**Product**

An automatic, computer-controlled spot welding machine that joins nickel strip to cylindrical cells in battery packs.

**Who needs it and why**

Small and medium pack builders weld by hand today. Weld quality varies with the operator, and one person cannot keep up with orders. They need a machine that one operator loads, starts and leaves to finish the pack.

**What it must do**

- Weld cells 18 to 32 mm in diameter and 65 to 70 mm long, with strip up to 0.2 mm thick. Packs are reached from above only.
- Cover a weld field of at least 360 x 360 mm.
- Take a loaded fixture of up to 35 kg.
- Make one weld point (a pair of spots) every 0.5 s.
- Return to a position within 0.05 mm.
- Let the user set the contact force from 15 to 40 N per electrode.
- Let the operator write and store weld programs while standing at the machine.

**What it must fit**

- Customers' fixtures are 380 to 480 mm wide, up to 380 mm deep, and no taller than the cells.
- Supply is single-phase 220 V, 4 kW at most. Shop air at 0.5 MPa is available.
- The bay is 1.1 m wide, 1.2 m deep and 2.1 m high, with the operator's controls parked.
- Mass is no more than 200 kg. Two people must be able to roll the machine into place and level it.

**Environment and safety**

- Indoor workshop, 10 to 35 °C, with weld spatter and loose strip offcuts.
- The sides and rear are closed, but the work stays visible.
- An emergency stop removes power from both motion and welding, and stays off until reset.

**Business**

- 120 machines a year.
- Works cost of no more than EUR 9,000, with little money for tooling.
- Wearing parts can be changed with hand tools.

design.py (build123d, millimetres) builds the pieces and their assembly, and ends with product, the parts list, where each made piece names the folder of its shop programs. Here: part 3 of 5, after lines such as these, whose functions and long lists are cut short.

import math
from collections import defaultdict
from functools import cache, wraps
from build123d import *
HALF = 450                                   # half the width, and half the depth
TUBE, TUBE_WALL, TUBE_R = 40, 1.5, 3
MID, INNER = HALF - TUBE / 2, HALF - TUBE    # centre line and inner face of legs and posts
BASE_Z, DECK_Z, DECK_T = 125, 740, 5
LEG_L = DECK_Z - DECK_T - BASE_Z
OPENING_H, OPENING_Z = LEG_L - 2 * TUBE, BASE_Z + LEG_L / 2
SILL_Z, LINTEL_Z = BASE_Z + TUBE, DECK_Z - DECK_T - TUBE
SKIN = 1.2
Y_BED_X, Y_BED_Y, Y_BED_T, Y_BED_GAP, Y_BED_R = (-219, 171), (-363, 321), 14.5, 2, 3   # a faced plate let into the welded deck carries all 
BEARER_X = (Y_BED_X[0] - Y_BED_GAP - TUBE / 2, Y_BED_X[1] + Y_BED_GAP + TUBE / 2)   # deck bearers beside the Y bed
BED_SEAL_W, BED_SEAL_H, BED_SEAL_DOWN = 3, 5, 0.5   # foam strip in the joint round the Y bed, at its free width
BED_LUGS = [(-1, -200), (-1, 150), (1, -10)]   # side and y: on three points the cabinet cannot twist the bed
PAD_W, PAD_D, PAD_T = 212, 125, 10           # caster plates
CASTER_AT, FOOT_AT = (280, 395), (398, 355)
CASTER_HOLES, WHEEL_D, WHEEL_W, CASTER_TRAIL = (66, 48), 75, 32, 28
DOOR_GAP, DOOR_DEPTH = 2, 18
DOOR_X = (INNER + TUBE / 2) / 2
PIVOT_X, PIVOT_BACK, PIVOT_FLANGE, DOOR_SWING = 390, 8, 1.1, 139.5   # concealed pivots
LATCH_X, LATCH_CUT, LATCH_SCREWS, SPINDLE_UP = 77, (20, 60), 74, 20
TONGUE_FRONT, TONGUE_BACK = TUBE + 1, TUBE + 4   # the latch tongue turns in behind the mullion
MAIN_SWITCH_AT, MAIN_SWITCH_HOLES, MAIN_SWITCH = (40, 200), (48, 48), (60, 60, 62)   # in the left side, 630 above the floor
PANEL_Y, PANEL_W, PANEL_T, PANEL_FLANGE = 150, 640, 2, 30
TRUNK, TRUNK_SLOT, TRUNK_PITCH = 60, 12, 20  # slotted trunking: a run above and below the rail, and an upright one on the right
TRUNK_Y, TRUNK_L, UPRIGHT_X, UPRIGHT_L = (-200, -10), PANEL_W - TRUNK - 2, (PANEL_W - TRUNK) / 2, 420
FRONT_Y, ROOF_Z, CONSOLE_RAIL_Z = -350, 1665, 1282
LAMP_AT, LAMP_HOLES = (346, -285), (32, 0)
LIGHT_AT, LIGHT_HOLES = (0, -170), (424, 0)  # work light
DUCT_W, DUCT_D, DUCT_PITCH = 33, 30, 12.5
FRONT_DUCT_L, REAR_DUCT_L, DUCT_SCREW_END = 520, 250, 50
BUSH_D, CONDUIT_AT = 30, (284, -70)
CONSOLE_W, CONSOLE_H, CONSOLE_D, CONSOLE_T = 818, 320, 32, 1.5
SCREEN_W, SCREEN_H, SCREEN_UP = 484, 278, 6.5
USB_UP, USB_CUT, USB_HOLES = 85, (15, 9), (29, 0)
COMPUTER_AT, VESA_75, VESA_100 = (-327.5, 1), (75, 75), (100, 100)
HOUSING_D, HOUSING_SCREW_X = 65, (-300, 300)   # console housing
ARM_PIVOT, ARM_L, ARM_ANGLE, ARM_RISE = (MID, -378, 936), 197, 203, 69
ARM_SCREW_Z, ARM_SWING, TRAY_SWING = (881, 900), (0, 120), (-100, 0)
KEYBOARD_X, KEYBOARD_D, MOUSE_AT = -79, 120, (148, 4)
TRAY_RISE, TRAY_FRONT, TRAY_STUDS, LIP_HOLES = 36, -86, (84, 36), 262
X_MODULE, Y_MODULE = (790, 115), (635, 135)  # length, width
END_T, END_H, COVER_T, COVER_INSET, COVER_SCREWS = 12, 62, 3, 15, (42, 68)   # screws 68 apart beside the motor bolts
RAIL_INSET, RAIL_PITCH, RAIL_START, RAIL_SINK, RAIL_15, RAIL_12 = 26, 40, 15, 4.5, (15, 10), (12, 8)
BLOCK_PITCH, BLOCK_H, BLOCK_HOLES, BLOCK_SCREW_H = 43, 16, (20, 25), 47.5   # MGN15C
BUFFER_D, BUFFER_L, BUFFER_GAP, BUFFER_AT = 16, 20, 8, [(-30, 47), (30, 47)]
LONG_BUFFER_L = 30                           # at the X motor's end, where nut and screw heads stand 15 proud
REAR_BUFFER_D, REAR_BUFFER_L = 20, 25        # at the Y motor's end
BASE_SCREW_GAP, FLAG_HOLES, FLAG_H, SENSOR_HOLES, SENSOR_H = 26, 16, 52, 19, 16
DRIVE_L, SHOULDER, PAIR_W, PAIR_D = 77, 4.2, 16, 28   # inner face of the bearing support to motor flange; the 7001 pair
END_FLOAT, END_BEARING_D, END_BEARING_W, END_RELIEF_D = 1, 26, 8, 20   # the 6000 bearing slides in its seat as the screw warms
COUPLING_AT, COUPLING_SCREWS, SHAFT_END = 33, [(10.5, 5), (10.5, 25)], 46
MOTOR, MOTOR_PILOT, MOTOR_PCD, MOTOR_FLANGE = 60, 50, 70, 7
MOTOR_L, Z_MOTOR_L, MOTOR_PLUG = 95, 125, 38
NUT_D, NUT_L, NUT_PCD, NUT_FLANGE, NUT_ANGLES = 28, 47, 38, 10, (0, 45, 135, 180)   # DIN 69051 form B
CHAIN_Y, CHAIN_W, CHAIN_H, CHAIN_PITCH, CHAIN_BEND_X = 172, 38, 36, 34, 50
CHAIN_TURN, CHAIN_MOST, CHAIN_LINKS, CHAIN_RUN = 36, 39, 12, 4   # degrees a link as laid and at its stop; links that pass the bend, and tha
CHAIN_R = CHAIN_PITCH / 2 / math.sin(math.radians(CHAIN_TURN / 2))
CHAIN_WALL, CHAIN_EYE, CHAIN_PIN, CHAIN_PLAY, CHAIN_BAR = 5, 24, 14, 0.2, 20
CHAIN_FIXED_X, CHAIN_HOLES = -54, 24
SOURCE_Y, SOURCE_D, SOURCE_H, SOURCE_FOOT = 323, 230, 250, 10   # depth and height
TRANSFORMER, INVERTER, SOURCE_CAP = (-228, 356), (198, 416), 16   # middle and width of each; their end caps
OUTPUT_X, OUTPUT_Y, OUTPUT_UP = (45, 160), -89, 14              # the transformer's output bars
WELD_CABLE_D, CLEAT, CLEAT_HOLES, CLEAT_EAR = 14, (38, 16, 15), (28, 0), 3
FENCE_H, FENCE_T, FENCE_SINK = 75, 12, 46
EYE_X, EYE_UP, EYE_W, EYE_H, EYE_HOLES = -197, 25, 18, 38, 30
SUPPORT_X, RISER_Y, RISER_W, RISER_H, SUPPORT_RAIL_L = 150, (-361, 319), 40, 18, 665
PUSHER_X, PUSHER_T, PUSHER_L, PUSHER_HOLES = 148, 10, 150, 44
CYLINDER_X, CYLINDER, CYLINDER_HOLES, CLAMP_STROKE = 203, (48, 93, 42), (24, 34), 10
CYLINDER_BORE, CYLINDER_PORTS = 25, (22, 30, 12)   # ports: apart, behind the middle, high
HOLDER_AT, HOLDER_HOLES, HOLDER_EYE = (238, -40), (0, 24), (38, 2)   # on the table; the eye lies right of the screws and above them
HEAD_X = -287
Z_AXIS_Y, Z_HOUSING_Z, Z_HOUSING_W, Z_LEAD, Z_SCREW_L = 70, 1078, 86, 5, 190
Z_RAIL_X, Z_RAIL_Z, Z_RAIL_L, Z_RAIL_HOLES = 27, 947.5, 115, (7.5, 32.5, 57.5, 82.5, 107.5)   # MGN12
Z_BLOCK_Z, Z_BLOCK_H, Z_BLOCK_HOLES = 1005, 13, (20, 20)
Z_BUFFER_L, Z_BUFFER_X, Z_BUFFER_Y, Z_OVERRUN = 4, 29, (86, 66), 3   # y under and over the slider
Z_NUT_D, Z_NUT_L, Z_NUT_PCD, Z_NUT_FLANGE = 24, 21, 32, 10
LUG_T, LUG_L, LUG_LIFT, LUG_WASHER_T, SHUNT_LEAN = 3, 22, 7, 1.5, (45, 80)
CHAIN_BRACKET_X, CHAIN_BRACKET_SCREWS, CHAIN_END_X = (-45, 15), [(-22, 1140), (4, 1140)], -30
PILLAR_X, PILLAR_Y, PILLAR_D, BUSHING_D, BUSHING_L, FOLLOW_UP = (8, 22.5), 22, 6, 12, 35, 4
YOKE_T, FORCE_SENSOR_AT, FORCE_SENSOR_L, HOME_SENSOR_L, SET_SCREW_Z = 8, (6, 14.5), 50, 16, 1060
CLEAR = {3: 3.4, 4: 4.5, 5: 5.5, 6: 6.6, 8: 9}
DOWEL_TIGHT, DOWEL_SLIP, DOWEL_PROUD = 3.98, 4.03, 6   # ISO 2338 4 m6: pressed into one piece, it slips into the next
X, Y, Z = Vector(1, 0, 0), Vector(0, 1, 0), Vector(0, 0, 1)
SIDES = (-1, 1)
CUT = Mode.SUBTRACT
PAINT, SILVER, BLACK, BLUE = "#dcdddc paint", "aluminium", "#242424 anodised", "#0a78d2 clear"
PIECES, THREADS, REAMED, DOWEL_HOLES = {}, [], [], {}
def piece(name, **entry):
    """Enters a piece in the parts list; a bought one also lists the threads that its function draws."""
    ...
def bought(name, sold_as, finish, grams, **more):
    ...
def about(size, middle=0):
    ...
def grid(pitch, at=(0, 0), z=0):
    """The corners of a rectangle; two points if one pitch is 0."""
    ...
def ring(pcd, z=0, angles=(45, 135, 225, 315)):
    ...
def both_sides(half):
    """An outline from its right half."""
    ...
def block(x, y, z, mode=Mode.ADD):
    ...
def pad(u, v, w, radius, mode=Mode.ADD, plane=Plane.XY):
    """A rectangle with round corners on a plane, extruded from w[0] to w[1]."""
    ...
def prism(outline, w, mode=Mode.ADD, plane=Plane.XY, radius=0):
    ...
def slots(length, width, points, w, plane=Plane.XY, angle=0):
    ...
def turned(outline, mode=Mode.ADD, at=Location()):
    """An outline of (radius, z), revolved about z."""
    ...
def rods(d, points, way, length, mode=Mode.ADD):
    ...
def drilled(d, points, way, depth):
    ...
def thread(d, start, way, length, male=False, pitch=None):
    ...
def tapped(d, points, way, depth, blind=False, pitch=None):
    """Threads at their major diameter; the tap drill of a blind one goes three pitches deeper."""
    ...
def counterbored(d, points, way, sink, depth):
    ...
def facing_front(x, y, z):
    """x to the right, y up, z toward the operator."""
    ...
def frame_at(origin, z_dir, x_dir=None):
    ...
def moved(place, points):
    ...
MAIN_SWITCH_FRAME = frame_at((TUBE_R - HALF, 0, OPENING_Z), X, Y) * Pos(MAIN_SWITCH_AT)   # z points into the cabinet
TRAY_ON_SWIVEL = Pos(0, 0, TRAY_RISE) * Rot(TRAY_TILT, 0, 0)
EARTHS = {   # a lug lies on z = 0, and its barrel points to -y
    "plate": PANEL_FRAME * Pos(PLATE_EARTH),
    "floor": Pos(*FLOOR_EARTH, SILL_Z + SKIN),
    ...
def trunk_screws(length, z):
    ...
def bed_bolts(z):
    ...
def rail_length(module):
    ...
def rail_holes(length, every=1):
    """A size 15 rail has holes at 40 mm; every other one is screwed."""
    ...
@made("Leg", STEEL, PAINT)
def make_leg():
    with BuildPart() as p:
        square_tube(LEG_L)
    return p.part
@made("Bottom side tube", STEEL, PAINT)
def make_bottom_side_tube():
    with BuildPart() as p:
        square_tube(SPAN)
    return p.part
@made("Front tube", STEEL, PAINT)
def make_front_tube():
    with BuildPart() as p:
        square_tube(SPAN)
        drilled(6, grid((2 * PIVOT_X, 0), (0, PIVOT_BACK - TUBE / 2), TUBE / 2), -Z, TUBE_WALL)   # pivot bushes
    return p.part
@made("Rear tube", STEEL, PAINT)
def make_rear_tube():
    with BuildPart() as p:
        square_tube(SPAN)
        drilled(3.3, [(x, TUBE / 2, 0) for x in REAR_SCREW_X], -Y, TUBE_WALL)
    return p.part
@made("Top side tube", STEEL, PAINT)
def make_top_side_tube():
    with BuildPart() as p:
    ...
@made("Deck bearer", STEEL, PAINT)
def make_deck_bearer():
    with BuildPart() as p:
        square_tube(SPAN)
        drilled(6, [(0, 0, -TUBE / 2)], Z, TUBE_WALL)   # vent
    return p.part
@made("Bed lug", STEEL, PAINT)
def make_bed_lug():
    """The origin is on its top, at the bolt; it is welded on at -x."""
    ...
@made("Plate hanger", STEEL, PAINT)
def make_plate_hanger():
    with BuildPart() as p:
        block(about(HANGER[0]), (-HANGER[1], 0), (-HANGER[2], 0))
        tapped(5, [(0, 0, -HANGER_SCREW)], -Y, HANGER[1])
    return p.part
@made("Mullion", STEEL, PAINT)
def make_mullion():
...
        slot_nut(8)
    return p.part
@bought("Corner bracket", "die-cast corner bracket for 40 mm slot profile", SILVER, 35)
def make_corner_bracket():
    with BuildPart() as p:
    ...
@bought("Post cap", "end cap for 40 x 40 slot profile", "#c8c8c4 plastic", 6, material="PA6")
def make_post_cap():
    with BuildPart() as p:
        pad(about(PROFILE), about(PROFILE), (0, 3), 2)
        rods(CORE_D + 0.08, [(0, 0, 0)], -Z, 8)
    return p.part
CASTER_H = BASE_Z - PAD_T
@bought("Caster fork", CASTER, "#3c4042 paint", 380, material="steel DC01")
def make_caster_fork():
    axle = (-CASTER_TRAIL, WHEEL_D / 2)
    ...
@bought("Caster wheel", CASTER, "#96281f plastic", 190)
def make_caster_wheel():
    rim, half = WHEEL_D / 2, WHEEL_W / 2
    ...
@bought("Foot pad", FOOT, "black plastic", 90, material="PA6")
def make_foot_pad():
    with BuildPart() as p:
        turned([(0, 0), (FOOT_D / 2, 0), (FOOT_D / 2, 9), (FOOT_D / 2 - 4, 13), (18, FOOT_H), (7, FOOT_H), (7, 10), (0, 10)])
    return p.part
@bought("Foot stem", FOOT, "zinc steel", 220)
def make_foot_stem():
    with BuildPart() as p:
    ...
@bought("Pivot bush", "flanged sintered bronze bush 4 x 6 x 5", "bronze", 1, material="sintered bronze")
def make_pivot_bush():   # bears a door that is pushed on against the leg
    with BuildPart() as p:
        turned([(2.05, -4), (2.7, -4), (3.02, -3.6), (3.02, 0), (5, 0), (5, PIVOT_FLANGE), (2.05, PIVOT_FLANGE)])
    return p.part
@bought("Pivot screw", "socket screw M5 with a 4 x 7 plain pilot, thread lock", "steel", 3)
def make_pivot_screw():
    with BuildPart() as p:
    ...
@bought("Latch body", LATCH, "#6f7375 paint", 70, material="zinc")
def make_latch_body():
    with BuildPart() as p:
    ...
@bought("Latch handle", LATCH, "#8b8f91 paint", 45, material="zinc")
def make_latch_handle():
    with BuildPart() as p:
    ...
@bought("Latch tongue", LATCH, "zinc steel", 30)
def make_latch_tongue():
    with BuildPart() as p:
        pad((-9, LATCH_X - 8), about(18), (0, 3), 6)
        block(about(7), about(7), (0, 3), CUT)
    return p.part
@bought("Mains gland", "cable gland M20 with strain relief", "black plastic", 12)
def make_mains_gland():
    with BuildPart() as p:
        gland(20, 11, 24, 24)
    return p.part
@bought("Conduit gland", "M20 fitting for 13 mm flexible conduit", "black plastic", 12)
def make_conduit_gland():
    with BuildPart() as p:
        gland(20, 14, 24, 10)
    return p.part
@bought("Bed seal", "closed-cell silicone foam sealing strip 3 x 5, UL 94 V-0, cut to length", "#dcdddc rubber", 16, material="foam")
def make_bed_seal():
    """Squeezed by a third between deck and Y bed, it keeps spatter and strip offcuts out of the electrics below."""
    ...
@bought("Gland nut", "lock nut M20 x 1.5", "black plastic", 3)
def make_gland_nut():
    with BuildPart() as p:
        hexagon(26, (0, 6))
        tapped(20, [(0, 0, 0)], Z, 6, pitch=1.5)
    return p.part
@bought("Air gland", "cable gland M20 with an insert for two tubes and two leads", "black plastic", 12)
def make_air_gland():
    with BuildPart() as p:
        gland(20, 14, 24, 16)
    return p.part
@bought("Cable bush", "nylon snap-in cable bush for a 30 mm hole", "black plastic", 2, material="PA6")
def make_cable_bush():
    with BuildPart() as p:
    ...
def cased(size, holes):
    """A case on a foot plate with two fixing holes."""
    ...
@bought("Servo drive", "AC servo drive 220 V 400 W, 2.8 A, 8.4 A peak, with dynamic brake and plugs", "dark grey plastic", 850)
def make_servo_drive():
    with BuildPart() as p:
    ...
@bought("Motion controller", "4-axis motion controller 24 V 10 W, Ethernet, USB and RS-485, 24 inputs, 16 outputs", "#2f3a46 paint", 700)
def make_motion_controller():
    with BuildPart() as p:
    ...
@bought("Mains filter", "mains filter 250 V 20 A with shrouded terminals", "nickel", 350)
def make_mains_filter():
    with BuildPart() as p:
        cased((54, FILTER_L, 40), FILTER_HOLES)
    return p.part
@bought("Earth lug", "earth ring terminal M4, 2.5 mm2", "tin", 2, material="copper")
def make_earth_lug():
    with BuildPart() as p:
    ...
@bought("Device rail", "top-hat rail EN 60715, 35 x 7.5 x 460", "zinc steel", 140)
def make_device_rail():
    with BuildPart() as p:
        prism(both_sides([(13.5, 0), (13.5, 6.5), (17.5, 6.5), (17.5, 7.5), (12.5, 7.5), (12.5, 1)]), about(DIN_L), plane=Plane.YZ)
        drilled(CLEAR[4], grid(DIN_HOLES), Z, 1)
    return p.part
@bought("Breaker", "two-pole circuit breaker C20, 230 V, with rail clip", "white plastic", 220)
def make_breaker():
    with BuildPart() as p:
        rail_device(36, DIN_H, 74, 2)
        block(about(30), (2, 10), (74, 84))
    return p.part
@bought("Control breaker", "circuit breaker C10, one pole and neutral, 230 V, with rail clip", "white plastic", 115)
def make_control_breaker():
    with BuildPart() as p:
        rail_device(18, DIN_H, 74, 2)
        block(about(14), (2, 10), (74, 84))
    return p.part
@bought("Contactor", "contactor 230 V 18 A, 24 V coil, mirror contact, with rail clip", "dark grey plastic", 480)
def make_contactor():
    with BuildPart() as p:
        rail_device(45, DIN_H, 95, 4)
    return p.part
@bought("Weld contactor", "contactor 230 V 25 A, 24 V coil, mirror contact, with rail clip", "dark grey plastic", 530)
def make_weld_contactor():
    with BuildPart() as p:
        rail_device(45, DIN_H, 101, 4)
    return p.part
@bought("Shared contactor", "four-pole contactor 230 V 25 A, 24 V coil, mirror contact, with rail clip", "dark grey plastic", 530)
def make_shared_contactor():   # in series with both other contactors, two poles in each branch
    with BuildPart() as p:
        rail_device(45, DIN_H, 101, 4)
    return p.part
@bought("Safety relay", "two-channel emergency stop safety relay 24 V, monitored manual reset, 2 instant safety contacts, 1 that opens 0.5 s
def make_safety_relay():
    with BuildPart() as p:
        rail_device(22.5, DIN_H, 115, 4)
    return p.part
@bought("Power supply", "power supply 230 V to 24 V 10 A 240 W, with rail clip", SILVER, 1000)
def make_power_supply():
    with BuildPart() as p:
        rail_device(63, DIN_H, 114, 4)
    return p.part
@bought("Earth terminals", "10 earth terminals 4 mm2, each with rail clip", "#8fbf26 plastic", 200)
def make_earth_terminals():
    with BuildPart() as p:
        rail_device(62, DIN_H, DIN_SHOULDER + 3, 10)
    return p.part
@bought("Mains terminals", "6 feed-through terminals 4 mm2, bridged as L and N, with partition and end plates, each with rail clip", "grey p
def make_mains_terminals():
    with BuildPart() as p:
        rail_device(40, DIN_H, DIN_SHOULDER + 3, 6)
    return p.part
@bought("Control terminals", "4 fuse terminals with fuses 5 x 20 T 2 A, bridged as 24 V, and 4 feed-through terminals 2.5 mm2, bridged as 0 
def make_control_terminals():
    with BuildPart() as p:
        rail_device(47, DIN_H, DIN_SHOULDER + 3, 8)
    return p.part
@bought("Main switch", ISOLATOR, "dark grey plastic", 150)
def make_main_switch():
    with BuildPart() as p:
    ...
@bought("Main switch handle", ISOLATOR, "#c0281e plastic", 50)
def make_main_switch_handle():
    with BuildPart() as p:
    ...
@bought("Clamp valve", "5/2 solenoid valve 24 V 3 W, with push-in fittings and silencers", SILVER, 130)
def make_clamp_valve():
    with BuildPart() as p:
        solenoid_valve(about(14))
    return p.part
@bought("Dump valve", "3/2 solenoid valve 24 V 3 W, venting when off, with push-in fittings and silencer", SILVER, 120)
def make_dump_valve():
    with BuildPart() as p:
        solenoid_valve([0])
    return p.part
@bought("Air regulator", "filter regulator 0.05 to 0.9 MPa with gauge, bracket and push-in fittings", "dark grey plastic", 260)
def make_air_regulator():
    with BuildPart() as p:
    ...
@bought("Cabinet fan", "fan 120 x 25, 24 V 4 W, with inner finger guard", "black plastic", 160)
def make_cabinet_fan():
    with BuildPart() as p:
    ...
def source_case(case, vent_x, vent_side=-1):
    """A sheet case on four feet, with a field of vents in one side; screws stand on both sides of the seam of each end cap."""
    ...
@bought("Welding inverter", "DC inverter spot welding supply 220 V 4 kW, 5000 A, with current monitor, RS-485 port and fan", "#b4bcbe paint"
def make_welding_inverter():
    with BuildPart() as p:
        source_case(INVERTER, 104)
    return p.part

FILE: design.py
@bought("Welding transformer", "welding transformer and rectifier 5000 A, 8000 A peak, with thermal cut-out", "#b4bcbe paint", 13000)
def make_welding_transformer():
    top = SOURCE_FOOT + SOURCE_H
    with BuildPart() as p:
        source_case(TRANSFORMER, 100, 1)   # the vents face the rear
        pad(about(62, 100), (50, 150), (SOURCE_D / 2, SOURCE_D / 2 + 1), 2, plane=Plane.XZ)   # rating plate
        for x in OUTPUT_X:
            block(about(24, x), (OUTPUT_Y, OUTPUT_Y + 10), (top, top + OUTPUT_UP + 8))
        tapped(6, [(x, OUTPUT_Y, top + OUTPUT_UP) for x in OUTPUT_X], Y, 10)
    return p.part


@bought("Cable lug", "tubular cable lug 50 mm2, M6", "tin", 16, material="copper")
def make_cable_lug():
    """The palm lies on z = 0; the barrel points along y."""
    with BuildPart() as p:
        pad(about(14), (-7, 12), (0, LUG_T), 3)
        rods(13, [(0, 9, LUG_LIFT)], Y, LUG_L - 9)
        drilled(6.4, [(0, 0, 0)], Z, LUG_T)
    return p.part


CABLE_CLEAT = "two-piece nylon cable cleat for 14 mm cable"


@bought("Cleat seat", CABLE_CLEAT, "black plastic", 8, material="PA6")
def make_cleat_seat():
    """The cable runs along y, level with a lug on its terminal bar."""
    length, width, height = CLEAT
    with BuildPart() as p:
        pad(about(length), about(width), (0, height), 3)
        drilled(WELD_CABLE_D, [(0, -width / 2, height)], Y, width)
        drilled(CLEAR[4], grid(CLEAT_HOLES), Z, height)
    return p.part


@bought("Cleat cap", CABLE_CLEAT, "black plastic", 2, material="PA6")
def make_cleat_cap():
    length, width, _ = CLEAT
    with BuildPart() as p:
        rods(WELD_CABLE_D + 2 * CLEAT_EAR, [(0, -width / 2, 0)], Y, width)
        split(bisect_by=Plane.XY)
        pad(about(length), about(width), (0, CLEAT_EAR), 3)
        drilled(WELD_CABLE_D, [(0, -width / 2, 0)], Y, width)
        drilled(CLEAR[4], grid(CLEAT_HOLES), Z, CLEAT_EAR)
    return p.part


TRUNKING = "wide-slot PVC wiring duct 60 x 60 with lid"


def trunking(length):
    """It runs along x, with its back on z = 0."""
    block((0, length), about(TRUNK), (0, TRUNK))
    block((0, length), about(TRUNK - 3), (2, TRUNK), CUT)
    for s in SIDES:
        block((0, length), (s * (TRUNK / 2 - 0.5), s * TRUNK), (TRUNK - 5.7, TRUNK - 3.5), CUT)   # the lid's catch
    slots(TRUNK - 10, TRUNK_SLOT, [(x, TRUNK / 2 - 2) for x in range(TRUNK_PITCH, length - TRUNK_SLOT, TRUNK_PITCH)], about(TRUNK), Plane.XZ, 90)
    drilled(6, trunk_screws(length, 0), Z, 2)


def trunking_lid(length):
    edge = TRUNK / 2
    prism([(y, TRUNK + 1.5 - z) for y, z in both_sides([(edge + 1, 0), (edge + 1, 7), (edge, 7), (edge - 0.4, 5), (edge, 5), (edge, 1.5)])], (0, length), plane=Plane.YZ)


@bought("Trunking", TRUNKING, "#9da1a4 plastic", 170, material="PVC")
def make_trunking():
    with BuildPart() as p:
        trunking(TRUNK_L)
    return p.part


@bought("Trunking lid", TRUNKING, "#9da1a4 plastic", 85, material="PVC")
def make_trunking_lid():
    with BuildPart() as p:
        trunking_lid(TRUNK_L)
    return p.part


@bought("Upright trunking", TRUNKING, "#9da1a4 plastic", 120, material="PVC")
def make_upright_trunking():
    """Its fingers are broken out where the other runs meet it."""
    with BuildPart() as p:
        trunking(UPRIGHT_L)
        for y in TRUNK_Y:
            block((y - TRUNK_Y[0], y - TRUNK_Y[0] + TRUNK), (0, TRUNK), (2, TRUNK), CUT)
    return p.part


@bought("Upright trunking lid", TRUNKING, "#9da1a4 plastic", 60, material="PVC")
def make_upright_trunking_lid():
    with BuildPart() as p:
        trunking_lid(UPRIGHT_L)
    return p.part


DUCT = "slotted PVC wiring duct 30 x 33 with lid"


def duct(length, side):
    """Its back lies on x = 0 and it opens toward -x. The top fingers of one side are broken out for the cables."""
    block((1.5 - DUCT_W, 0), about(DUCT_D), (0, length))
    block((-DUCT_W, -1.5), about(DUCT_D - 3), (0, length), CUT)
    for s in SIDES:
        block((5 - DUCT_W, 7.2 - DUCT_W), (s * (DUCT_D / 2 - 0.5), s * DUCT_D), (0, length), CUT)   # the lid's catch
    slots(15, 5.5, [(-15, 6 + DUCT_PITCH * k) for k in range(int(length / DUCT_PITCH))], about(DUCT_D), Plane.XZ)
    block((8 - DUCT_W, -1.5), (0, side * DUCT_D), (length - 63, length), CUT)
    drilled(CLEAR[5], [(0, 0, z) for z in (DUCT_SCREW_END, length - DUCT_SCREW_END)], -X, 1.5)


def duct_lid(length):
    edge = DUCT_D / 2
    prism([(x - DUCT_W, y) for y, x in both_sides([(edge + 1, 0), (edge + 1, 7), (edge, 7), (edge - 0.4, 5), (edge, 5), (edge, 1.5)])], (0, length))


@bought("Front duct", DUCT, "#d5d9dc plastic", 80, material="PVC")
def make_front_duct():
    with BuildPart() as p:
        duct(FRONT_DUCT_L, 1)
    return p.part


@bought("Front duct lid", DUCT, "#d5d9dc plastic", 35, material="PVC")
def make_front_duct_lid():
    with BuildPart() as p:
        duct_lid(FRONT_DUCT_L)
    return p.part


@bought("Rear duct", DUCT, "#d5d9dc plastic", 40, material="PVC")
def make_rear_duct():
    with BuildPart() as p:
        duct(REAR_DUCT_L, -1)
    return p.part


@bought("Rear duct lid", DUCT, "#d5d9dc plastic", 17, material="PVC")
def make_rear_duct_lid():
    with BuildPart() as p:
        duct_lid(REAR_DUCT_L)
    return p.part


CHAIN = "nylon drag chain 25 x 25, R50; end brackets with M4 brass inserts and tie combs"
CHAIN_OUT = CHAIN_R + CHAIN_H / 2


def chain_links(count, start=None, end=None):
    """Links along x from a pivot at the origin; their edges butt when straight, and again when bent toward +z.
    The first has eyes and the last pins, unless it runs on into a bracket as far as start or end."""
    half, inside, last = CHAIN_H / 2, CHAIN_W / 2 - CHAIN_WALL, count * CHAIN_PITCH
    notch, lap = half * math.tan(math.radians(CHAIN_MOST / 2)) + CHAIN_PLAY, (CHAIN_WALL - CHAIN_PLAY) / 2
    length = (start or CHAIN_PLAY / 2, end or last - CHAIN_PLAY / 2)
    block(length, about(CHAIN_W), about(CHAIN_H))
    block(length, (-inside, inside), about(CHAIN_H - 2 * CHAIN_WALL), CUT)
    for x in range(0, last + 1, CHAIN_PITCH):
        block(about(CHAIN_PITCH - CHAIN_BAR, x), (-inside, inside), about(CHAIN_H), CUT)
        prism([(x, -1), (x + notch, half), (x - notch, half)], about(CHAIN_W), CUT, Plane.XZ)
        for s in SIDES:
            inner, outer = [(x, s * inside, 0)], [(x, s * CHAIN_W / 2, 0)]
            if x == 0 and not start:
                drilled(CHAIN_EYE + 2 * CHAIN_PLAY, inner, Y * s, lap + CHAIN_PLAY)
                rods(CHAIN_EYE, outer, Y * -s, lap)
                drilled(CHAIN_PIN + CHAIN_PLAY, outer, Y * -s, lap)
            elif x == last and not end:
                drilled(CHAIN_EYE + 2 * CHAIN_PLAY, outer, Y * -s, lap + CHAIN_PLAY)
                rods(CHAIN_EYE, inner, Y * s, lap)
                rods(CHAIN_PIN, inner, Y * s, CHAIN_WALL - 0.5)
            else:
                rods(CHAIN_EYE, inner, Y * s, CHAIN_WALL)
                drilled(CHAIN_PIN, outer, Y * -s, 0.5)


def chain_headings(travel=0):
    """Each link's angle from +x, from the fixed run to the moving one; the bend rolls on by half the carriage's travel."""
    pivots = []
    for k in range(-2, CHAIN_LINKS + 1):
        past = k - travel / 2 / CHAIN_PITCH   # pitches past the foot of the bend
        bent = min(max(past, 0), 180 / CHAIN_TURN)
        angle = math.radians(bent * CHAIN_TURN)
        pivots.append(Vector(CHAIN_R * math.sin(angle) - abs(past - bent) * CHAIN_PITCH, CHAIN_R * math.cos(angle)))
    return [round((b - a).get_angle(X), 3) for a, b in zip(pivots, pivots[1:])]


def chain_bends(travel=0):
    """The angle in each pivot."""
    headings = chain_headings(travel)
    return [b - a for a, b in zip(headings, headings[1:])]


@bought("Drag chain link", CHAIN, "black plastic", 19, material="PA6")
def make_drag_chain_link():
    with BuildPart() as p:
        chain_links(1)
    return p.part


@bought("Drag chain fixed run", CHAIN, "black plastic", 40, material="PA6")
def make_drag_chain_fixed_run():   # the links that never reach the bend are drawn as one with their end bracket
    tongue = CHAIN_FIXED_X - CHAIN_BEND_X + 2 * CHAIN_PITCH
    with BuildPart() as p:
        chain_links(1, start=tongue + 8)
        block((tongue - 7, tongue + 8), about(CHAIN_W), (-CHAIN_H / 2, 2 - CHAIN_H / 2))
        drilled(CLEAR[4], grid((0, CHAIN_HOLES), (tongue, 0), -CHAIN_H / 2), Z, 2)
    return p.part


@bought("Drag chain moving run", CHAIN, "black plastic", 105, material="PA6")
def make_drag_chain_moving_run():   # drawn as one, like the fixed run
    head = CHAIN_BEND_X - (CHAIN_LINKS - 1 - 180 // CHAIN_TURN) * CHAIN_PITCH - HEAD_X
    with BuildPart() as p:
        chain_links(CHAIN_RUN, end=head - CHAIN_BRACKET_X[0])
        tapped(4, grid((0, CHAIN_HOLES), (head - CHAIN_END_X, 0), -CHAIN_H / 2), Z, CHAIN_WALL)
    return p.part


# ================================================================ Bought: console, lamp and keyboard

MONITOR, SWITCH, ARM = "21.5 inch industrial monitor 24 V 25 W, VESA 100", "22 mm panel switch, complete with head and contact block, 24 V 3 A", "keyboard swing arm with two friction torque hinges"


@bought("Monitor", MONITOR, "black plastic", 2200)
def make_monitor():
    """z = 0 lies on the back of the console panel."""
    with BuildPart() as p:
        pad(about(SCREEN_W + 16), about(SCREEN_H + 16), (-22, 0), 4)
        pad(about(300), about(180), (CONSOLE_T - HOUSING_D, -22), 20)
        block(about(SCREEN_W - 8), about(SCREEN_H - 10), (-3, 0), CUT)
        tapped(4, grid(VESA_100, z=CONSOLE_T - HOUSING_D), Z, 9)
    return p.part


@bought("Screen", MONITOR, "#5f6160 plastic", 500)
def make_screen():
    with BuildPart() as p:
        block(about(SCREEN_W - 8), about(SCREEN_H - 10), (-3, -1))
    return p.part


@bought("Computer", "fanless industrial computer 24 V 25 W, VESA 75, with radio receiver for keyboard and mouse", "dark grey paint", 750)
def make_computer():
    with BuildPart() as p:
        pad(about(116), about(116), (-46, 0), 6)
        for k in range(-5, 6):
            block(about(4, 9 * k), about(116), (-46, -39), CUT)
        tapped(4, grid(VESA_75), -Z, 9)
    return p.part


@bought("USB socket", "panel socket USB 2.0 type A", "black plastic", 12)
def make_usb_socket():
    with BuildPart() as p:
        pad(about(37), about(12), (-8, 0), 5)
        pad(about(19), about(12), (-28, -8), 2)
        pad(about(USB_CUT[0] - 0.5), about(USB_CUT[1] - 0.5), (0, CONSOLE_T), 1)
        block(about(12.5), about(5.1), (-8, CONSOLE_T), CUT)   # USB type A
        block(about(11), (0.3, 2.1), (-8, 1))
        tapped(3, grid(USB_HOLES), -Z, 8)
    return p.part


@bought("Switch bezel", SWITCH, "chrome", 20)
def make_switch_bezel():
    with BuildPart() as p:
        turned([(0, -14), (11, -14), (11, 0), (15, 0), (15, 7), (13.5, 9), (11, 9), (11, 5), (12.5, 5), (12.5, 3), (0, 3)])
        block(about(8), about(8), (-6, 3), CUT)
        thread(22, (0, 0, 0), -Z, 14, male=True, pitch=1)
    return p.part


@bought("Contact block", SWITCH, "dark grey plastic", 30)
def make_contact_block():
    with BuildPart() as p:
        rods(30, [(0, 0, 0)], -Z, 16)
        pad(about(30), about(36), (-42, -16), 2)
        tapped(22, [(0, 0, 0)], -Z, 15, pitch=1)
    return p.part


def button_cap(crown=((11, 9), (9.5, 10.5), (0, 10.5))):
    """Its rim lies under the bezel's lip, and its square stem works the contact block."""
    turned([(0, 3), (12.5, 3), (12.5, 5), (11, 5), *crown])
    block(about(8), about(8), (-6, 3))


@bought("Selector knob", SWITCH, "black plastic", 6)
def make_selector_knob():
    with BuildPart() as p:
        button_cap()
        pad(about(7), about(21), (9, 23), 3)
    return p.part


@bought("Manual button", SWITCH, "white plastic", 3)
def make_manual_button():
    with BuildPart() as p:
        button_cap()
    return p.part


@bought("Reset button", SWITCH, "#e8b230 plastic", 3)
def make_reset_button():
    with BuildPart() as p:
        button_cap()
    return p.part


@bought("Start button", SWITCH, "#1f9a60 plastic", 3)
def make_start_button():
    with BuildPart() as p:
        button_cap()
    return p.part


@bought("Emergency stop button", SWITCH, "#b0201e plastic", 14)
def make_emergency_stop_button():
    with BuildPart() as p:
        button_cap([(11, 16), (20, 16), (20, 28), (0, 28)])
        fillet(p.edges().filter_by(GeomType.CIRCLE).sort_by(Axis.Z)[-1], 6)
    return p.part


LAMP = "three-colour LED signal lamp with buzzer 24 V 3 W, on a folding foot"


@bought("Signal lamp", LAMP, "#ecebe6 plastic", 170)
def make_signal_lamp():
    with BuildPart() as p:
        pad(about(44), about(40), (0, 12), 6)
        block(about(30), about(26), (12, 22))
        rods(45, [(0, -14, 34)], Y, 28)
        turned([(0, 50), (10, 50), (10, 82), (8, 82), (8, 91), (17, 91), (20, 97), (23, 146), (24.5, 147), (24.5, 151), (20, 151), (20, 143), (0, 143)])
        drilled(22, [(0, -14, 34)], Y, 0.8)   # the hinge's dished face and its socket screw
        drilled(9, [(0, -14, 34)], Y, 3)
        rods(7, [(0, -14, 34)], Y, 3)
        drilled(3, [(0, -14, 34)], Y, 2)
        rods(12, [(0, 0, 0)], -Z, 6)
        tapped(4, grid(LAMP_HOLES), Z, 9)
    return p.part


@bought("Signal lamp lens", LAMP, "#f4f4f2 plastic", 50)
def make_signal_lamp_lens():
    with BuildPart() as p:
        turned([(0, 143), (20, 143), (20, 151), (23, 151), (22, 227), (0, 227)])
        fillet(p.edges().filter_by(GeomType.CIRCLE).sort_by(Axis.Z)[-1], 7)
        drilled(3, ring(47, 151, range(22, 360, 45)), Z, 76)   # flutes
    return p.part


@bought("Work light", "LED bar light 24 V 8 W, 400 mm", "white plastic", 180)
def make_work_light():
    with BuildPart() as p:
        cased((400, 30, 20), LIGHT_HOLES)
    return p.part


@bought("Arm bracket", ARM, "#a3a39b paint", 260, material="aluminium A380")
def make_arm_bracket():
    """The origin is the top of its cup, on the pivot."""
    back = FRONT_Y - ARM_PIVOT[1]
    with BuildPart() as p:
        prism(both_sides([(11, -76), (22, -34), (22, -2)]), (-back, 12 - back), plane=Plane.XZ, radius=8)
        prism(both_sides([(8.5, -73), (19, -33), (19, -26)]), (11 - back, 12 - back), CUT, Plane.XZ, 3)   # sunk face with a cross slot
        pad(about(28), about(8, -40), (8 - back, 12 - back), 1.5, CUT, Plane.XZ)
        turned([(0, -24), (13, -24), (20, -18), (23, -9), (23, 0), (0, 0)])
        drilled(16.1, [(0, 0, 0)], -Z, 18)
        counterbored(6, [(0, back - 12, z - ARM_PIVOT[2]) for z in ARM_SCREW_Z], Y, 6, 12)
    return p.part


@bought("Keyboard arm", ARM, "#a3a39b paint", 480, material="aluminium A380")
def make_keyboard_arm():
    rows = [(4, 40, 3, 44), (35, 38, 14, 51), (70, 36, 27, 59), (110, 34, 36, 65), (150, 33, 41, 67), (ARM_L - 4, 32, 43, 67)]   # along, width, bottom, top
    with BuildPart() as p:
        for x, width, low, high in rows:
            with BuildSketch(Plane.YZ.offset(x)):
                with Locations((0, (low + high) / 2)):
                    RectangleRounded(width, high - low, 6)
        loft()
        turned([(0, -17), (8, -17), (8, 0.1), (21, 0.1), (21, 2), (23, 2), (23, 46), (20, 50), (0, 50)])
        turned([(0, 35), (8, 35), (19, 40), (19, ARM_RISE), (0, ARM_RISE)], at=Pos(ARM_L, 0))
        drilled(16.1, [(ARM_L, 0, ARM_RISE)], -Z, 22)
    return p.part


@bought("Tray swivel", ARM, "#8d8d86 paint", 240, material="aluminium A380")
def make_tray_swivel():
    """The origin is the top of the arm's outer hub."""
    with BuildPart() as p:
        turned([(0, -21), (8, -21), (8, 0.1), (19, 0.1), (19, 10), (0, 10)])
        prism([(-46, -13), (-21, -13), (-21, 4), (12, 4), (12, 35), (-30, 30), (-46, 14)], about(52), plane=Plane.YZ, radius=5)
        for s in SIDES:
            block((s * 8, s * 10), (-47, -30), (-14, 22), CUT)
        pad(about(TRAY_STUDS[0] + 16), about(TRAY_STUDS[1] + 28), (-4, 0), 5, plane=Plane(TRAY_ON_SWIVEL))
        drilled(CLEAR[4], moved(TRAY_ON_SWIVEL, grid(TRAY_STUDS)), -Plane(TRAY_ON_SWIVEL).z_dir, 4)
    return p.part


@bought("Keyboard", "cordless 78-key keyboard", "#d9dde4 plastic", 290)
def make_keyboard():
    key = 19
    rows = [(1, 1, 1, 1.25, 5, 1.25, 1, 1, 1, 1), (2.25, *[1] * 10, 2.25), (1.75, *[1] * 11, 1.75), (1.5, *[1] * 13), (*[1] * 13, 1.5), (1.5, *[1] * 13)]
    with BuildPart() as p:
        pad(about(285), about(KEYBOARD_D), (0, 10), 6)
        with BuildSketch(Plane.XY.offset(10)):
            for r, row in enumerate(rows):
                for k, width in enumerate(row):
                    with Locations((key * (sum(row[:k]) + width / 2 - sum(row) / 2), key * (r - 2.5))):
                        Rectangle(key * width - 3, key - 3)
        extrude(amount=3)
    return p.part


@bought("Mouse pad", "self-adhesive mouse pad 158 x 166", "#e4dcd6 plastic", 40)
def make_mouse_pad():
    with BuildPart() as p:
        pad(about(158), about(166), (0, 2), 8)
    return p.part


@bought("Mouse", "cordless mouse", "#43474b plastic", 70)
def make_mouse():
    rows = [(0, 28, 48, 0), (8, 31, 51, 0), (18, 29, 46, -2), (27, 21, 32, -7), (32, 8, 13, -11)]   # height, half width, half length, middle
    with BuildPart() as p:
        for z, a, b, y in rows:
            with BuildSketch(Plane.XY.offset(z)):
                with Locations((0, y)):
                    Ellipse(a, b)
        loft()
        block(about(0.8), (2, 52), (12, 33), CUT)   # the seam between its buttons
        rods(18, [(-3, 24, 21)], X, 6)
    return p.part


# ================================================================ Bought: motion

GUIDE_15, GUIDE_12 = "profile rail guide MGN15 with MGN15C blocks and wipers", "profile rail guide MGN12 with MGN12H block and wipers"
SERVO = "AC servo motor 60 mm, 220 V 400 W, 1.27 N m, 3.8 N m peak, 3000 rpm, 17-bit encoder"
BRAKED_SERVO = SERVO + ", 24 V holding brake 1.3 N m"
X_SCREW, Y_SCREW, Z_SCREW = "ball screw 16 x 20, 756.5 long, with flange nut", "ball screw 16 x 20, 601.5 long, with flange nut", "ball screw 12 x 5, 190 long, with flange nut"
PAIR, CYLINDER_UNIT = "matched pair of sealed angular contact ball bearings 7001 DF, 12 x 28 x 16", "guided air cylinder, bore 25, stroke 10, 0.5 MPa, with push-in fittings"


def rail_section(width, height, play=0):
    edge, top = width / 2 + play, height + play
    return both_sides([(edge, 0), (edge, height - 4.5), (edge - 1.2, height - 3.3), (edge, height - 2.1), (edge, top)])


def guide_rail(width, height, length, holes):
    prism(rail_section(width, height), (0, length), plane=Plane.YZ)
    drilled(3.5, [(x, 0, 0) for x in holes], Z, height)
    drilled(6, [(x, 0, height) for x in holes], -Z, RAIL_SINK)


def guide_block(rail, size, holes, depth):
    length, width, height = size
    block(about(length - 12), about(width), (height / 4, height))
    block(about(length), about(width - 1), (height / 4, height - 0.5))
    prism(rail_section(*rail, play=0.04), about(length), CUT, Plane.YZ)
    tapped(3, grid(holes, z=height), -Z, depth)


@bought("X guide rail", GUIDE_15, "steel", 730)
def make_x_guide_rail():
    with BuildPart() as p:
        guide_rail(*RAIL_15, rail_length(X_MODULE), rail_holes(rail_length(X_MODULE)))
    return p.part


@bought("Y guide rail", GUIDE_15, "steel", 570)
def make_y_guide_rail():
    with BuildPart() as p:
        guide_rail(*RAIL_15, rail_length(Y_MODULE), rail_holes(rail_length(Y_MODULE)))
    return p.part


@bought("Support rail", GUIDE_15, "steel", 700)
def make_support_rail():
    with BuildPart() as p:
        guide_rail(*RAIL_15, SUPPORT_RAIL_L, rail_holes(SUPPORT_RAIL_L))
    return p.part


@bought("Guide block", GUIDE_15, "steel", 60)
def make_guide_block():
    with BuildPart() as p:
        guide_block(RAIL_15, (42, 32, BLOCK_H), BLOCK_HOLES, 4)
    return p.part


@bought("Z guide rail", GUIDE_12, "steel", 65)
def make_z_guide_rail():
    with BuildPart() as p:
        guide_rail(*RAIL_12, Z_RAIL_L, Z_RAIL_HOLES)
    return p.part


@bought("Z guide block", GUIDE_12, "steel", 54)
def make_z_guide_block():
    with BuildPart() as p:
        guide_block(RAIL_12, (45, 27, Z_BLOCK_H), Z_BLOCK_HOLES, 3.5)
    return p.part

def ball_screw(far_end):
    """z = 0 is the outer face of the bearing's shoulder. The driven end has a collar, a 12 mm journal, M12 x 1 and a 10 mm stub."""
    turned([*far_end, (8, SHOULDER), (6, SHOULDER), (6, COUPLING_AT - 1), (5, COUPLING_AT - 1), (5, SHAFT_END - 0.5), (4.5, SHAFT_END), (0, SHAFT_END)])
    thread(12, (0, 0, COUPLING_AT - 1), -Z, 14, male=True, pitch=1)


def floating_end(module):
    """A 10 mm journal for the 6000 bearing, and the groove of a DIN 6799 clip."""
    collar = END_T + END_FLOAT + DRIVE_L - module[0]
    clip = collar - END_BEARING_W
    return [(0, clip - 2.5), (4.7, clip - 2.5), (5, clip - 2.2), (5, clip - 1.05), (4, clip - 1.05), (4, clip), (5, clip), (5, collar), (7, collar), (8, collar + 1)]


@bought("X ball screw", X_SCREW, "steel", 1080)
def make_x_ball_screw():
    with BuildPart() as p:
        ball_screw(floating_end(X_MODULE))
    return p.part


@bought("Y ball screw", Y_SCREW, "steel", 850)
def make_y_ball_screw():
    with BuildPart() as p:
        ball_screw(floating_end(Y_MODULE))
    return p.part


@bought("Z ball screw", Z_SCREW, "steel", 150)
def make_z_ball_screw():
    with BuildPart() as p:
        ball_screw([(0, SHAFT_END - Z_SCREW_L), (6, SHAFT_END - Z_SCREW_L), (6, 0), (8, 0)])
    return p.part


def ball_nut(screw, d, length, flange, pcd, angles, bolt):
    """The body points to -z from the flange's seat; it is 0.04 under its bore."""
    rods(pcd + 2 * bolt, [(0, 0, 0)], Z, flange)
    block(about(60), about(2.5 * screw), (0, flange), Mode.INTERSECT)
    rods(d - 0.04, [(0, 0, 0)], -Z, length)
    drilled(screw + 0.1, [(0, 0, flange)], -Z, length + flange)
    drilled(CLEAR[bolt], ring(pcd, angles=angles), Z, flange)


@bought("X ball nut", X_SCREW, "steel", 220)
def make_x_ball_nut():
    with BuildPart() as p:
        ball_nut(16, NUT_D, NUT_L, NUT_FLANGE, NUT_PCD, NUT_ANGLES, 5)
    return p.part


@bought("Y ball nut", Y_SCREW, "steel", 220)
def make_y_ball_nut():
    with BuildPart() as p:
        ball_nut(16, NUT_D, NUT_L, NUT_FLANGE, NUT_PCD, NUT_ANGLES, 5)
    return p.part


@bought("Z ball nut", Z_SCREW, "steel", 110)
def make_z_ball_nut():
    with BuildPart() as p:
        ball_nut(12, Z_NUT_D, Z_NUT_L, Z_NUT_FLANGE, Z_NUT_PCD, (45, 135, 225, 315), 4)
    return p.part


@bought("Thrust bearing outer", PAIR, "steel", 28)
def make_thrust_bearing_outer():
    with BuildPart() as p:
        sleeve(17.2, PAIR_D, (0, PAIR_W))
    return p.part


@bought("Thrust bearing inner", PAIR, "steel", 14)
def make_thrust_bearing_inner():
    with BuildPart() as p:
        sleeve(12, 17.1, (0, PAIR_W))
    return p.part


@piece("End bearing outer", bought="BEARING 6000")
def make_end_bearing_outer():
    with BuildPart() as p:
        sleeve(15.2, END_BEARING_D, (0, END_BEARING_W))
    return p.part


@piece("End bearing inner", bought="BEARING 6000")
def make_end_bearing_inner():
    with BuildPart() as p:
        sleeve(10, 15.1, (0, END_BEARING_W))
    return p.part


@piece("End bearing clip", bought="DIN6799 8")
def make_end_bearing_clip():
    with BuildPart() as p:
        sleeve(8, 16, (0, 1))
        block((0, 8), about(7), (0, 1), CUT)
    return p.part


@bought("Bearing lock nut", "prevailing-torque bearing lock nut M12 x 1, 17 across flats", "blackened steel", 12)
def make_bearing_lock_nut():
    with BuildPart() as p:
        rods(16, [(0, 0, 0)], Z, 4)
        hexagon(17, (4, 11))
        tapped(12, [(0, 0, 0)], Z, 11, pitch=1)
    return p.part


@bought("Coupling", "clamping double-disc coupling 30 x 30, bores 10 and 14, 5 N m, 0.15 mm offset", SILVER, 45)
def make_coupling():
    """Two disc packs and a spacer take up the 0.13 mm by which the dowelled motor plate and bearing support can be out of line."""
    with BuildPart() as p:
        turned([(5, 0), (15, 0), (15, 10), (12, 10), (12, 12), (15, 12), (15, 18), (12, 18), (12, 20), (15, 20), (15, 30), (7, 30), (7, 13.5), (5, 13.5)])
        for x, z in COUPLING_SCREWS:
            block((0, 15), about(1), about(18, z), CUT)
            drilled(6, [(x, 4, z)], Y, 12)
            drilled(CLEAR[3], [(x, 0, z)], Y, 4)
            tapped(3, [(x, -0.5, z)], -Y, 12)
    return p.part


def servo_case(length):
    """The flange lies on z = 0 and the case behind it; its plugs are on the +x side of the encoder cap."""
    half = MOTOR / 2
    pad(about(MOTOR), about(MOTOR), (-MOTOR_FLANGE, 0), 3)
    prism(both_sides([(19, -half), (19, -19), (half, -19), (half, 19), (19, 19), (19, half)]), (-length, -MOTOR_FLANGE), radius=2.5)
    pad(about(MOTOR + 2), about(MOTOR + 2), about(1, 26 - length), 1, CUT)
    rods(54, [(0, 0, 25 - length)], Z, 2)
    pad((half - 2, MOTOR_PLUG), about(32), (2 - length, 22 - length), 2)
    rods(MOTOR_PILOT - 0.03, [(0, 0, 0)], Z, 3)
    drilled(CLEAR[5], ring(MOTOR_PCD), -Z, MOTOR_FLANGE)
    drilled(14.1, [(0, 0, 3)], -Z, 63.1)


def servo_shaft():
    turned([(0, -60), (7, -60), (7, 29.5), (6.5, 30), (0, 30)])


@bought("Servo motor", SERVO, "black plastic", 1150)
def make_servo_motor():
    with BuildPart() as p:
        servo_case(MOTOR_L)
    return p.part


@bought("Servo rotor", SERVO, "steel", 105)
def make_servo_rotor():
    with BuildPart() as p:
        servo_shaft()
    return p.part


@bought("Z servo motor", BRAKED_SERVO, "#2b2a28 plastic", 1520)
def make_z_servo_motor():
    with BuildPart() as p:
        servo_case(Z_MOTOR_L)
    return p.part


@bought("Z servo rotor", BRAKED_SERVO, "steel", 105)
def make_z_servo_rotor():
    with BuildPart() as p:
        servo_shaft()
    return p.part


def buffer(d, length):
    turned([(0, -5.5), (2, -5.5), (2, 0), (d / 2, 0), (d / 2, length - 1), (d / 2 - 1, length), (0, length)])
    thread(4, (0, 0, 0), -Z, 5.5, male=True)


@bought("Buffer", "polyurethane rubber buffer 16 x 20, 80 Shore A, with M4 stud", "black rubber", 7)
def make_buffer():
    with BuildPart() as p:
        buffer(BUFFER_D, BUFFER_L)
    return p.part


@bought("Long buffer", "polyurethane rubber buffer 16 x 30, 80 Shore A, with M4 stud", "black rubber", 9)
def make_long_buffer():
    with BuildPart() as p:
        buffer(BUFFER_D, LONG_BUFFER_L)
    return p.part


@bought("Rear buffer", "polyurethane rubber buffer 20 x 25, 80 Shore A, with M4 stud", "black rubber", 12)
def make_rear_buffer():
    with BuildPart() as p:
        buffer(REAR_BUFFER_D, REAR_BUFFER_L)
    return p.part


@bought("Z buffer", "polyurethane rubber buffer 10 x 4, 80 Shore A, with M4 stud", "black rubber", 1.5)
def make_z_buffer():
    with BuildPart() as p:
        buffer(10, Z_BUFFER_L)
    return p.part


@bought("Limit sensor", "slotted photo sensor 24 V, NPN, for home and limits", "black plastic", 5)
def make_limit_sensor():
    """y stands out from the module's side."""
    with BuildPart() as p:
        block(about(26), (0, 3), about(8))
        block(about(12), (0, 17), (-4, 16))
        block(about(12), (8, 13), (5, 16), CUT)
        drilled(CLEAR[3], [(x, 0, 0) for x in about(SENSOR_HOLES)], Y, 3)
    return p.part


def barrel_sensor(length):
    """Its face lies on z = 0."""
    rods(5, [(0, 0, 0)], Z, length)
    rods(4, [(0, 0, length)], Z, 4)
    thread(5, (0, 0, 0), Z, length, male=True, pitch=0.5)


@bought("Force sensor", "inductive proximity sensor M5 x 50, 24 V, NPN, 2.5 mm", "stainless steel", 6)
def make_force_sensor():
    with BuildPart() as p:
        barrel_sensor(FORCE_SENSOR_L)
    return p.part


@bought("Z home sensor", "inductive proximity sensor M5 x 16, 24 V, NPN, 2.5 mm", "blackened steel", 3)
def make_z_home_sensor():
    with BuildPart() as p:
        barrel_sensor(HOME_SENSOR_L)
    return p.part


@bought("Z limit sensor", "inductive proximity sensor M5 x 16, 24 V, NPN, 2.5 mm", "blackened steel", 3)
def make_z_limit_sensor():
    with BuildPart() as p:
        barrel_sensor(HOME_SENSOR_L)
    return p.part


@bought("Sensor nut", "lock nut M5 x 0.5", "nickel", 0.45)
def make_sensor_nut():
    with BuildPart() as p:
        hexagon(7, (0, 2.5))
        tapped(5, [(0, 0, 0)], Z, 2.5, pitch=0.5)
    return p.part


@bought("Adjuster lock screw", "set screw M4 x 5 with a nylon tip", "blackened steel", 0.35)
def make_adjuster_lock_screw():   # its soft tip spares the adjuster's thread
    with BuildPart() as p:
        turned([(0, -5), (1.25, -5), (1.25, -4.5), (2, -4.2), (2, 0), (0, 0)])
        hexagon(2, (-1.6, 0), CUT)
        thread(4, (0, 0, 0), -Z, 4.2, male=True)
    return p.part


@bought("Ball bushing", "linear ball bearing LM6LUU, 6 x 12 x 35", "steel", 16)
def make_ball_bushing():
    with BuildPart() as p:
        sleeve(PILLAR_D + 0.04, BUSHING_D, (0, BUSHING_L))
    return p.part


@bought("Fixture sensor", "diffuse photoelectric sensor 24 V, NPN", "black plastic", 20)
def make_fixture_sensor():
    """z = 0 lies on the rear fence's back."""
    with BuildPart() as p:
        pad(about(EYE_W - 1), about(EYE_H - 1), (-6, FENCE_T - 1), 3.5)
        pad(about(EYE_HOLES + 8), about(10), (-3, 0), 3)
        drilled(8, [(0, 9, FENCE_T - 1)], -Z, 1)
        drilled(CLEAR[3], grid((EYE_HOLES, 0)), -Z, 3)
    return p.part


GUIDE_RODS = [(-32, 12), (0, 10), (32, 12)]   # place across, diameter: two guides and the piston rod


@bought("Clamp cylinder", CYLINDER_UNIT, SILVER, 470)
def make_clamp_cylinder():
    length, width, height = CYLINDER
    with BuildPart() as p:
        pad(about(width), (0, height), about(length), 2, plane=Plane.YZ)
        for y, d in GUIDE_RODS:
            drilled(d + 0.06, [(-length / 2, y, height / 2)], X, length if y else length / 2)
        drilled(CYLINDER_BORE, [(-12, 0, height / 2)], X, CLAMP_STROKE + 8)
        for s in SIDES:
            for z in (7, 17):
                block(about(length), (s * width / 2, s * (width / 2 - 2.5)), about(3, z), CUT)   # sensor grooves
        drilled(7, [(x, -width / 2, 33) for x in (-11, 4)], Y, 2.5)   # plugged side ports
        drilled(4.3, grid(CYLINDER_HOLES), Z, height)
        rods(9, [(x, CYLINDER_PORTS[1], height) for x in about(CYLINDER_PORTS[0])], Z, CYLINDER_PORTS[2])
    return p.part


@bought("Clamp piston", CYLINDER_UNIT, "steel", 290)
def make_clamp_piston():
    face, height = PUSHER_X + PUSHER_T - CYLINDER_X, CYLINDER[2]
    with BuildPart() as p:
        pad(about(CYLINDER[1] - 2), about(30, height / 2), (face, face + 8), 2, plane=Plane.YZ)
        for y, d in GUIDE_RODS:
            rods(d, [(face + 8, y, height / 2)], X, 46 if y else 26)
        rods(CYLINDER_BORE - 0.1, [(-12, 0, height / 2)], X, 8)
        tapped(5, [(face, y, height / 2) for y in about(PUSHER_HOLES)], X, 8)
    return p.part


@bought("Conduit holder", "end holder for 13 mm flexible conduit", "black plastic", 15, material="PA6")
def make_conduit_holder():
    """Its eye hangs beside the table, clear of the clamp at any setting."""
    out, up = HOLDER_EYE
    with BuildPart() as p:
        pad((-7, 7), about(34), (0, 4), 3)
        block((0, out), about(12), (0, 4))
        pad(about(24, out), about(24, up), about(12), 2, plane=Plane.XZ)
        drilled(14, [(out, -6, up)], Y, 12)
        drilled(CLEAR[4], grid(HOLDER_HOLES), Z, 4)
    return p.part


# ================================================================ Where each copy goes, in the order of assembly

PLACES, BODIES, JOINS, ORDER = defaultdict(list), defaultdict(list), [], []
HERE = Location()

class Fitter:
    """Places copies in one frame and on one body, and notes the way that each comes from."""

    def __init__(self, frame=HERE, body="frame", steps=ORDER):
        self.frame, self.body, self.steps = frame, body, steps

    def at(self, place=HERE, body=None):
        return Fitter(self.frame * place, body or self.body, self.steps)

    def aside(self):
        return Fitter(self.frame, self.body, [])

    def copy(self, name, place=HERE, body=None):
        PLACES[name].append(self.frame * place)
        BODIES[body or self.body].append(f"{name}-{len(PLACES[name])}")
        return BODIES[body or self.body][-1]

    def step(self, copies, way, travel):
        way = (self.frame * Pos(way)).position - self.frame.position
        self.steps.append({"put": copies, "from": [round(v, 6) for v in way], "travel": travel})
        return copies

    def by_way_of(self, move):
        """The last step's way in has one more straight move, further out."""
        last = self.steps[-1]
        last["path"] = [list(Vector(last.pop("from")) * last.pop("travel")), list(move)]

    def put(self, name, place=HERE, way=Z, travel=60, **joins):
        new, = self.step([self.copy(name, place)], way, travel)
        JOINS.extend([new, other, how] for how, others in joins.items() for other in others)
        return new

    def unit(self, parts, way=Z, travel=60):
        return self.step([self.copy(*part) for part in parts], way, travel)

    def bring(self, bench, name, way=Z, travel=60):
        name = f"{name} {sum(step.get('group', '').startswith(name) for step in ORDER) + 1}"
        ORDER.append({"group": name, "steps": bench.steps})
        self.step(["@" + name], way, travel)

    def drive(self, name, points, way=-Z, travel=15):
        return self.unit([(name, frame_at(point, -way)) for point in points], -way, travel)

    def screws(self, kind, d, length, points, way=-Z, travel=None):
        name = f"{kind} M{d}x{length}"
        PIECES[name] = {"bought": f"{SCREW_KINDS[kind]} M{d}x{length}", "finish": "blackened steel" if kind == "Black screw" else "nickel"}
        return self.drive(name, points, way, travel or length + 4)

    def dowels(self, host, points, out=Z, name="Dowel", length=12):
        """Pressed into the host."""
        for point in points:
            self.put(name, frame_at(Vector(point) + out * (DOWEL_PROUD - length), out), out, length + 3, press=[host])

    def slot_nuts(self, d, points, out, along, end):
        """Slid in along a slot from the profile's end, the furthest first."""
        for point in sorted(points, key=lambda q: Vector(q).dot(along)):
            self.put(f"Slot nut M{d}", frame_at(point, out, along), along, round(end - Vector(point).dot(along)) + 12)


def fit_earth(shop, name, sheet=None, t=0):
    """A lug and a toothed washer on a bare patch: under a nut on a clinched stud, or under a screw."""
    fit = Fitter(EARTHS[name], shop.body, shop.steps)
    if sheet:
        fit.put("Earth stud", Pos(0, 0, -t), -Z, 15, press=[sheet])
    fit.put("Earth lug", HERE, Z, 15)
    fit.put("Toothed washer", Pos(0, 0, 1), Z, 15)
    if sheet:
        fit.drive("Nut M4", [(0, 0, 1.5)])
    else:
        fit.screws("Button screw", 4, 8, [(0, 0, 1.5)])


def fit_cabinet(shop):
    fit, along_y, low, high = shop.aside(), Rot(0, 0, 90), BASE_Z + TUBE / 2, LINTEL_Z + TUBE / 2
    legs, sills, tops = {}, {}, {}
    sills["front"] = fit.put("Front tube", Pos(0, -MID, low))
    for s in SIDES:
        legs[s, -1] = fit.put("Leg", Pos(s * MID, -MID, OPENING_Z) * Rot(0, 90, 0), X * s, weld=[sills["front"]])
        sills[s] = fit.put("Bottom side tube", Pos(s * MID, 0, low) * along_y, Y, weld=[legs[s, -1]])
        legs[s, 1] = fit.put("Leg", Pos(s * MID, MID, OPENING_Z) * Rot(0, 90, 0), Y, weld=[sills[s]])
    sills["rear"] = fit.put("Rear tube", Pos(0, MID, low), Y, weld=[legs[s, 1] for s in SIDES])
    fit.put("Floor sheet", Pos(0, 0, SILL_Z), Z, LEG_L, weld=sills.values())
    mullion = fit.put("Mullion", Pos(0, -MID, OPENING_Z) * Rot(0, 90, 0), weld=[sills["front"]])
    tops["front"] = fit.put("Front tube", Pos(0, -MID, high) * Rot(0, 180, 0), weld=[mullion, *[legs[s, -1] for s in SIDES]])
    tops["rear"] = fit.put("Rear tube", Pos(0, MID, high), weld=[legs[s, 1] for s in SIDES])
    for s, x in zip(SIDES, BEARER_X):
        tops[s] = fit.put("Top side tube", Pos(s * MID, 0, high) * along_y, weld=[legs[s, -1], legs[s, 1]])
        tops[x] = fit.put("Deck bearer", Pos(x, 0, high) * along_y, weld=[tops["front"], tops["rear"]])
        for (side, _), bolt in zip(BED_LUGS, bed_bolts(DECK_Z - Y_BED_T)):
            if side == s:
                fit.put("Bed lug", frame_at(bolt, Z, X * -s), X * -s, weld=[tops[x]])
        fit.put("Plate hanger", Pos(x, PANEL_Y, LINTEL_Z), -Z, weld=[tops[x]])
        fit.put("Side skin" if s > 0 else "Left side skin", frame_at((s * (HALF - TUBE_R), 0, OPENING_Z), X * -s, Y), X * s, weld=[sills[s], tops[s], legs[s, -1], legs[s, 1]])   # stitch welds
        fit.put("Door stop", Pos(s * (TUBE / 2 + 5), DOOR_DEPTH + 5 - HALF, OPENING_Z - 120) * Rot(0, 90, 0), -Y, weld=[mullion])
    fit.put("Deck", Pos(0, 0, DECK_Z), weld=tops.values())
    for sx, sy in legs:
        fit.put("Caster plate", frame_at((sx * HALF, sy * HALF, BASE_Z - PAD_T / 2), Z * sx * sy, X * -sx), -Z, weld=[legs[sx, sy], sills[sx], sills["front" if sy < 0 else "rear"]])
    for sx, sy in legs:   # the welded cabinet is coated before these go on
        caster = fit.at(Pos(sx * CASTER_AT[0], sy * CASTER_AT[1]))
        caster.unit([("Caster fork",), ("Caster wheel", Pos(0, -CASTER_TRAIL, WHEEL_D / 2) * Rot(0, 90, 0))], -Z)
        caster.screws("Cap screw", 6, 12, grid(CASTER_HOLES, z=CASTER_H - 3), Z)
        foot = fit.at(Pos(sx * FOOT_AT[0], sy * FOOT_AT[1])).aside()
        foot.unit([("Foot pad",), ("Foot stem",)])
        foot.put("Foot nut", Pos(0, 0, CASTER_H - 14.8))
        fit.bring(foot, "foot", -Z)
    shop.bring(fit, "cabinet")
    fit_earth(shop, "floor", "Floor sheet-1", SKIN)
    shop.put("Conduit gland", Pos(*CONDUIT_AT, DECK_Z))
    shop.drive("Gland nut", [(*CONDUIT_AT, DECK_Z - DECK_T)], Z, 60)
    switch = shop.at(MAIN_SWITCH_FRAME)
    switch.put("Main switch", Pos(0, 0, SKIN))
    switch.put("Main switch handle", HERE, -Z)
    switch.screws("Button screw", 4, 12, grid(MAIN_SWITCH_HOLES, z=-3), Z)
    shop.put("Y bed", Pos(0, 0, DECK_Z))
    shop.screws("Cap screw", 8, 16, bed_bolts(DECK_Z - 8.5))
    shop.put("Bed seal", Pos(0, 0, DECK_Z - BED_SEAL_DOWN), Z, 15, press=["Deck-1"])


def fit_door(shop, s, side):
    door = shop.at(body=f"{side} door")
    ends = [((s * PIVOT_X, PIVOT_BACK - HALF, z), way) for z, way in ((SILL_Z, Z), (LINTEL_Z, -Z))]
    for k, (point, way) in enumerate(ends):
        shop.put("Pivot bush", frame_at(point, way), way, 10, press=[f"Front tube-{k + 1}"])
    shop.put("Door washer", Pos(ends[0][0]) * Pos(0, 0, PIVOT_FLANGE), Z, 10)
    bench = door.aside()
    leaf = bench.put("Door", frame_at((s * DOOR_X, -HALF, OPENING_Z), Y, X * -s))
    for point, way in ends:
        bench.put("Clinch nut", frame_at(Vector(point) + way * (DOOR_GAP + SKIN), way), way, 10, press=[leaf])
    fit_earth(bench, door.body, leaf, SKIN)
    latch = bench.at(facing_front(s * LATCH_X, -HALF, OPENING_Z))
    cam = shop.at(latch.frame * Pos(0, SPINDLE_UP, -TONGUE_BACK), f"{side} latch")
    latch.unit([("Latch body",), ("Latch handle", HERE, cam.body)])
    latch.screws("Button screw", 3, 5, grid((0, LATCH_SCREWS), z=-SKIN), Z)
    door.bring(bench, "door", -Y)
    for point, way in ends:
        door.drive("Pivot screw", [Vector(point) + way * (DOOR_GAP + SKIN + 2)], -way)
    cam.put("Latch tongue", Rot(0, 0, 90 + 90 * s), -Z, 10)
    cam.screws("Button screw", 5, 8, [(0, 0, 0)], Z)
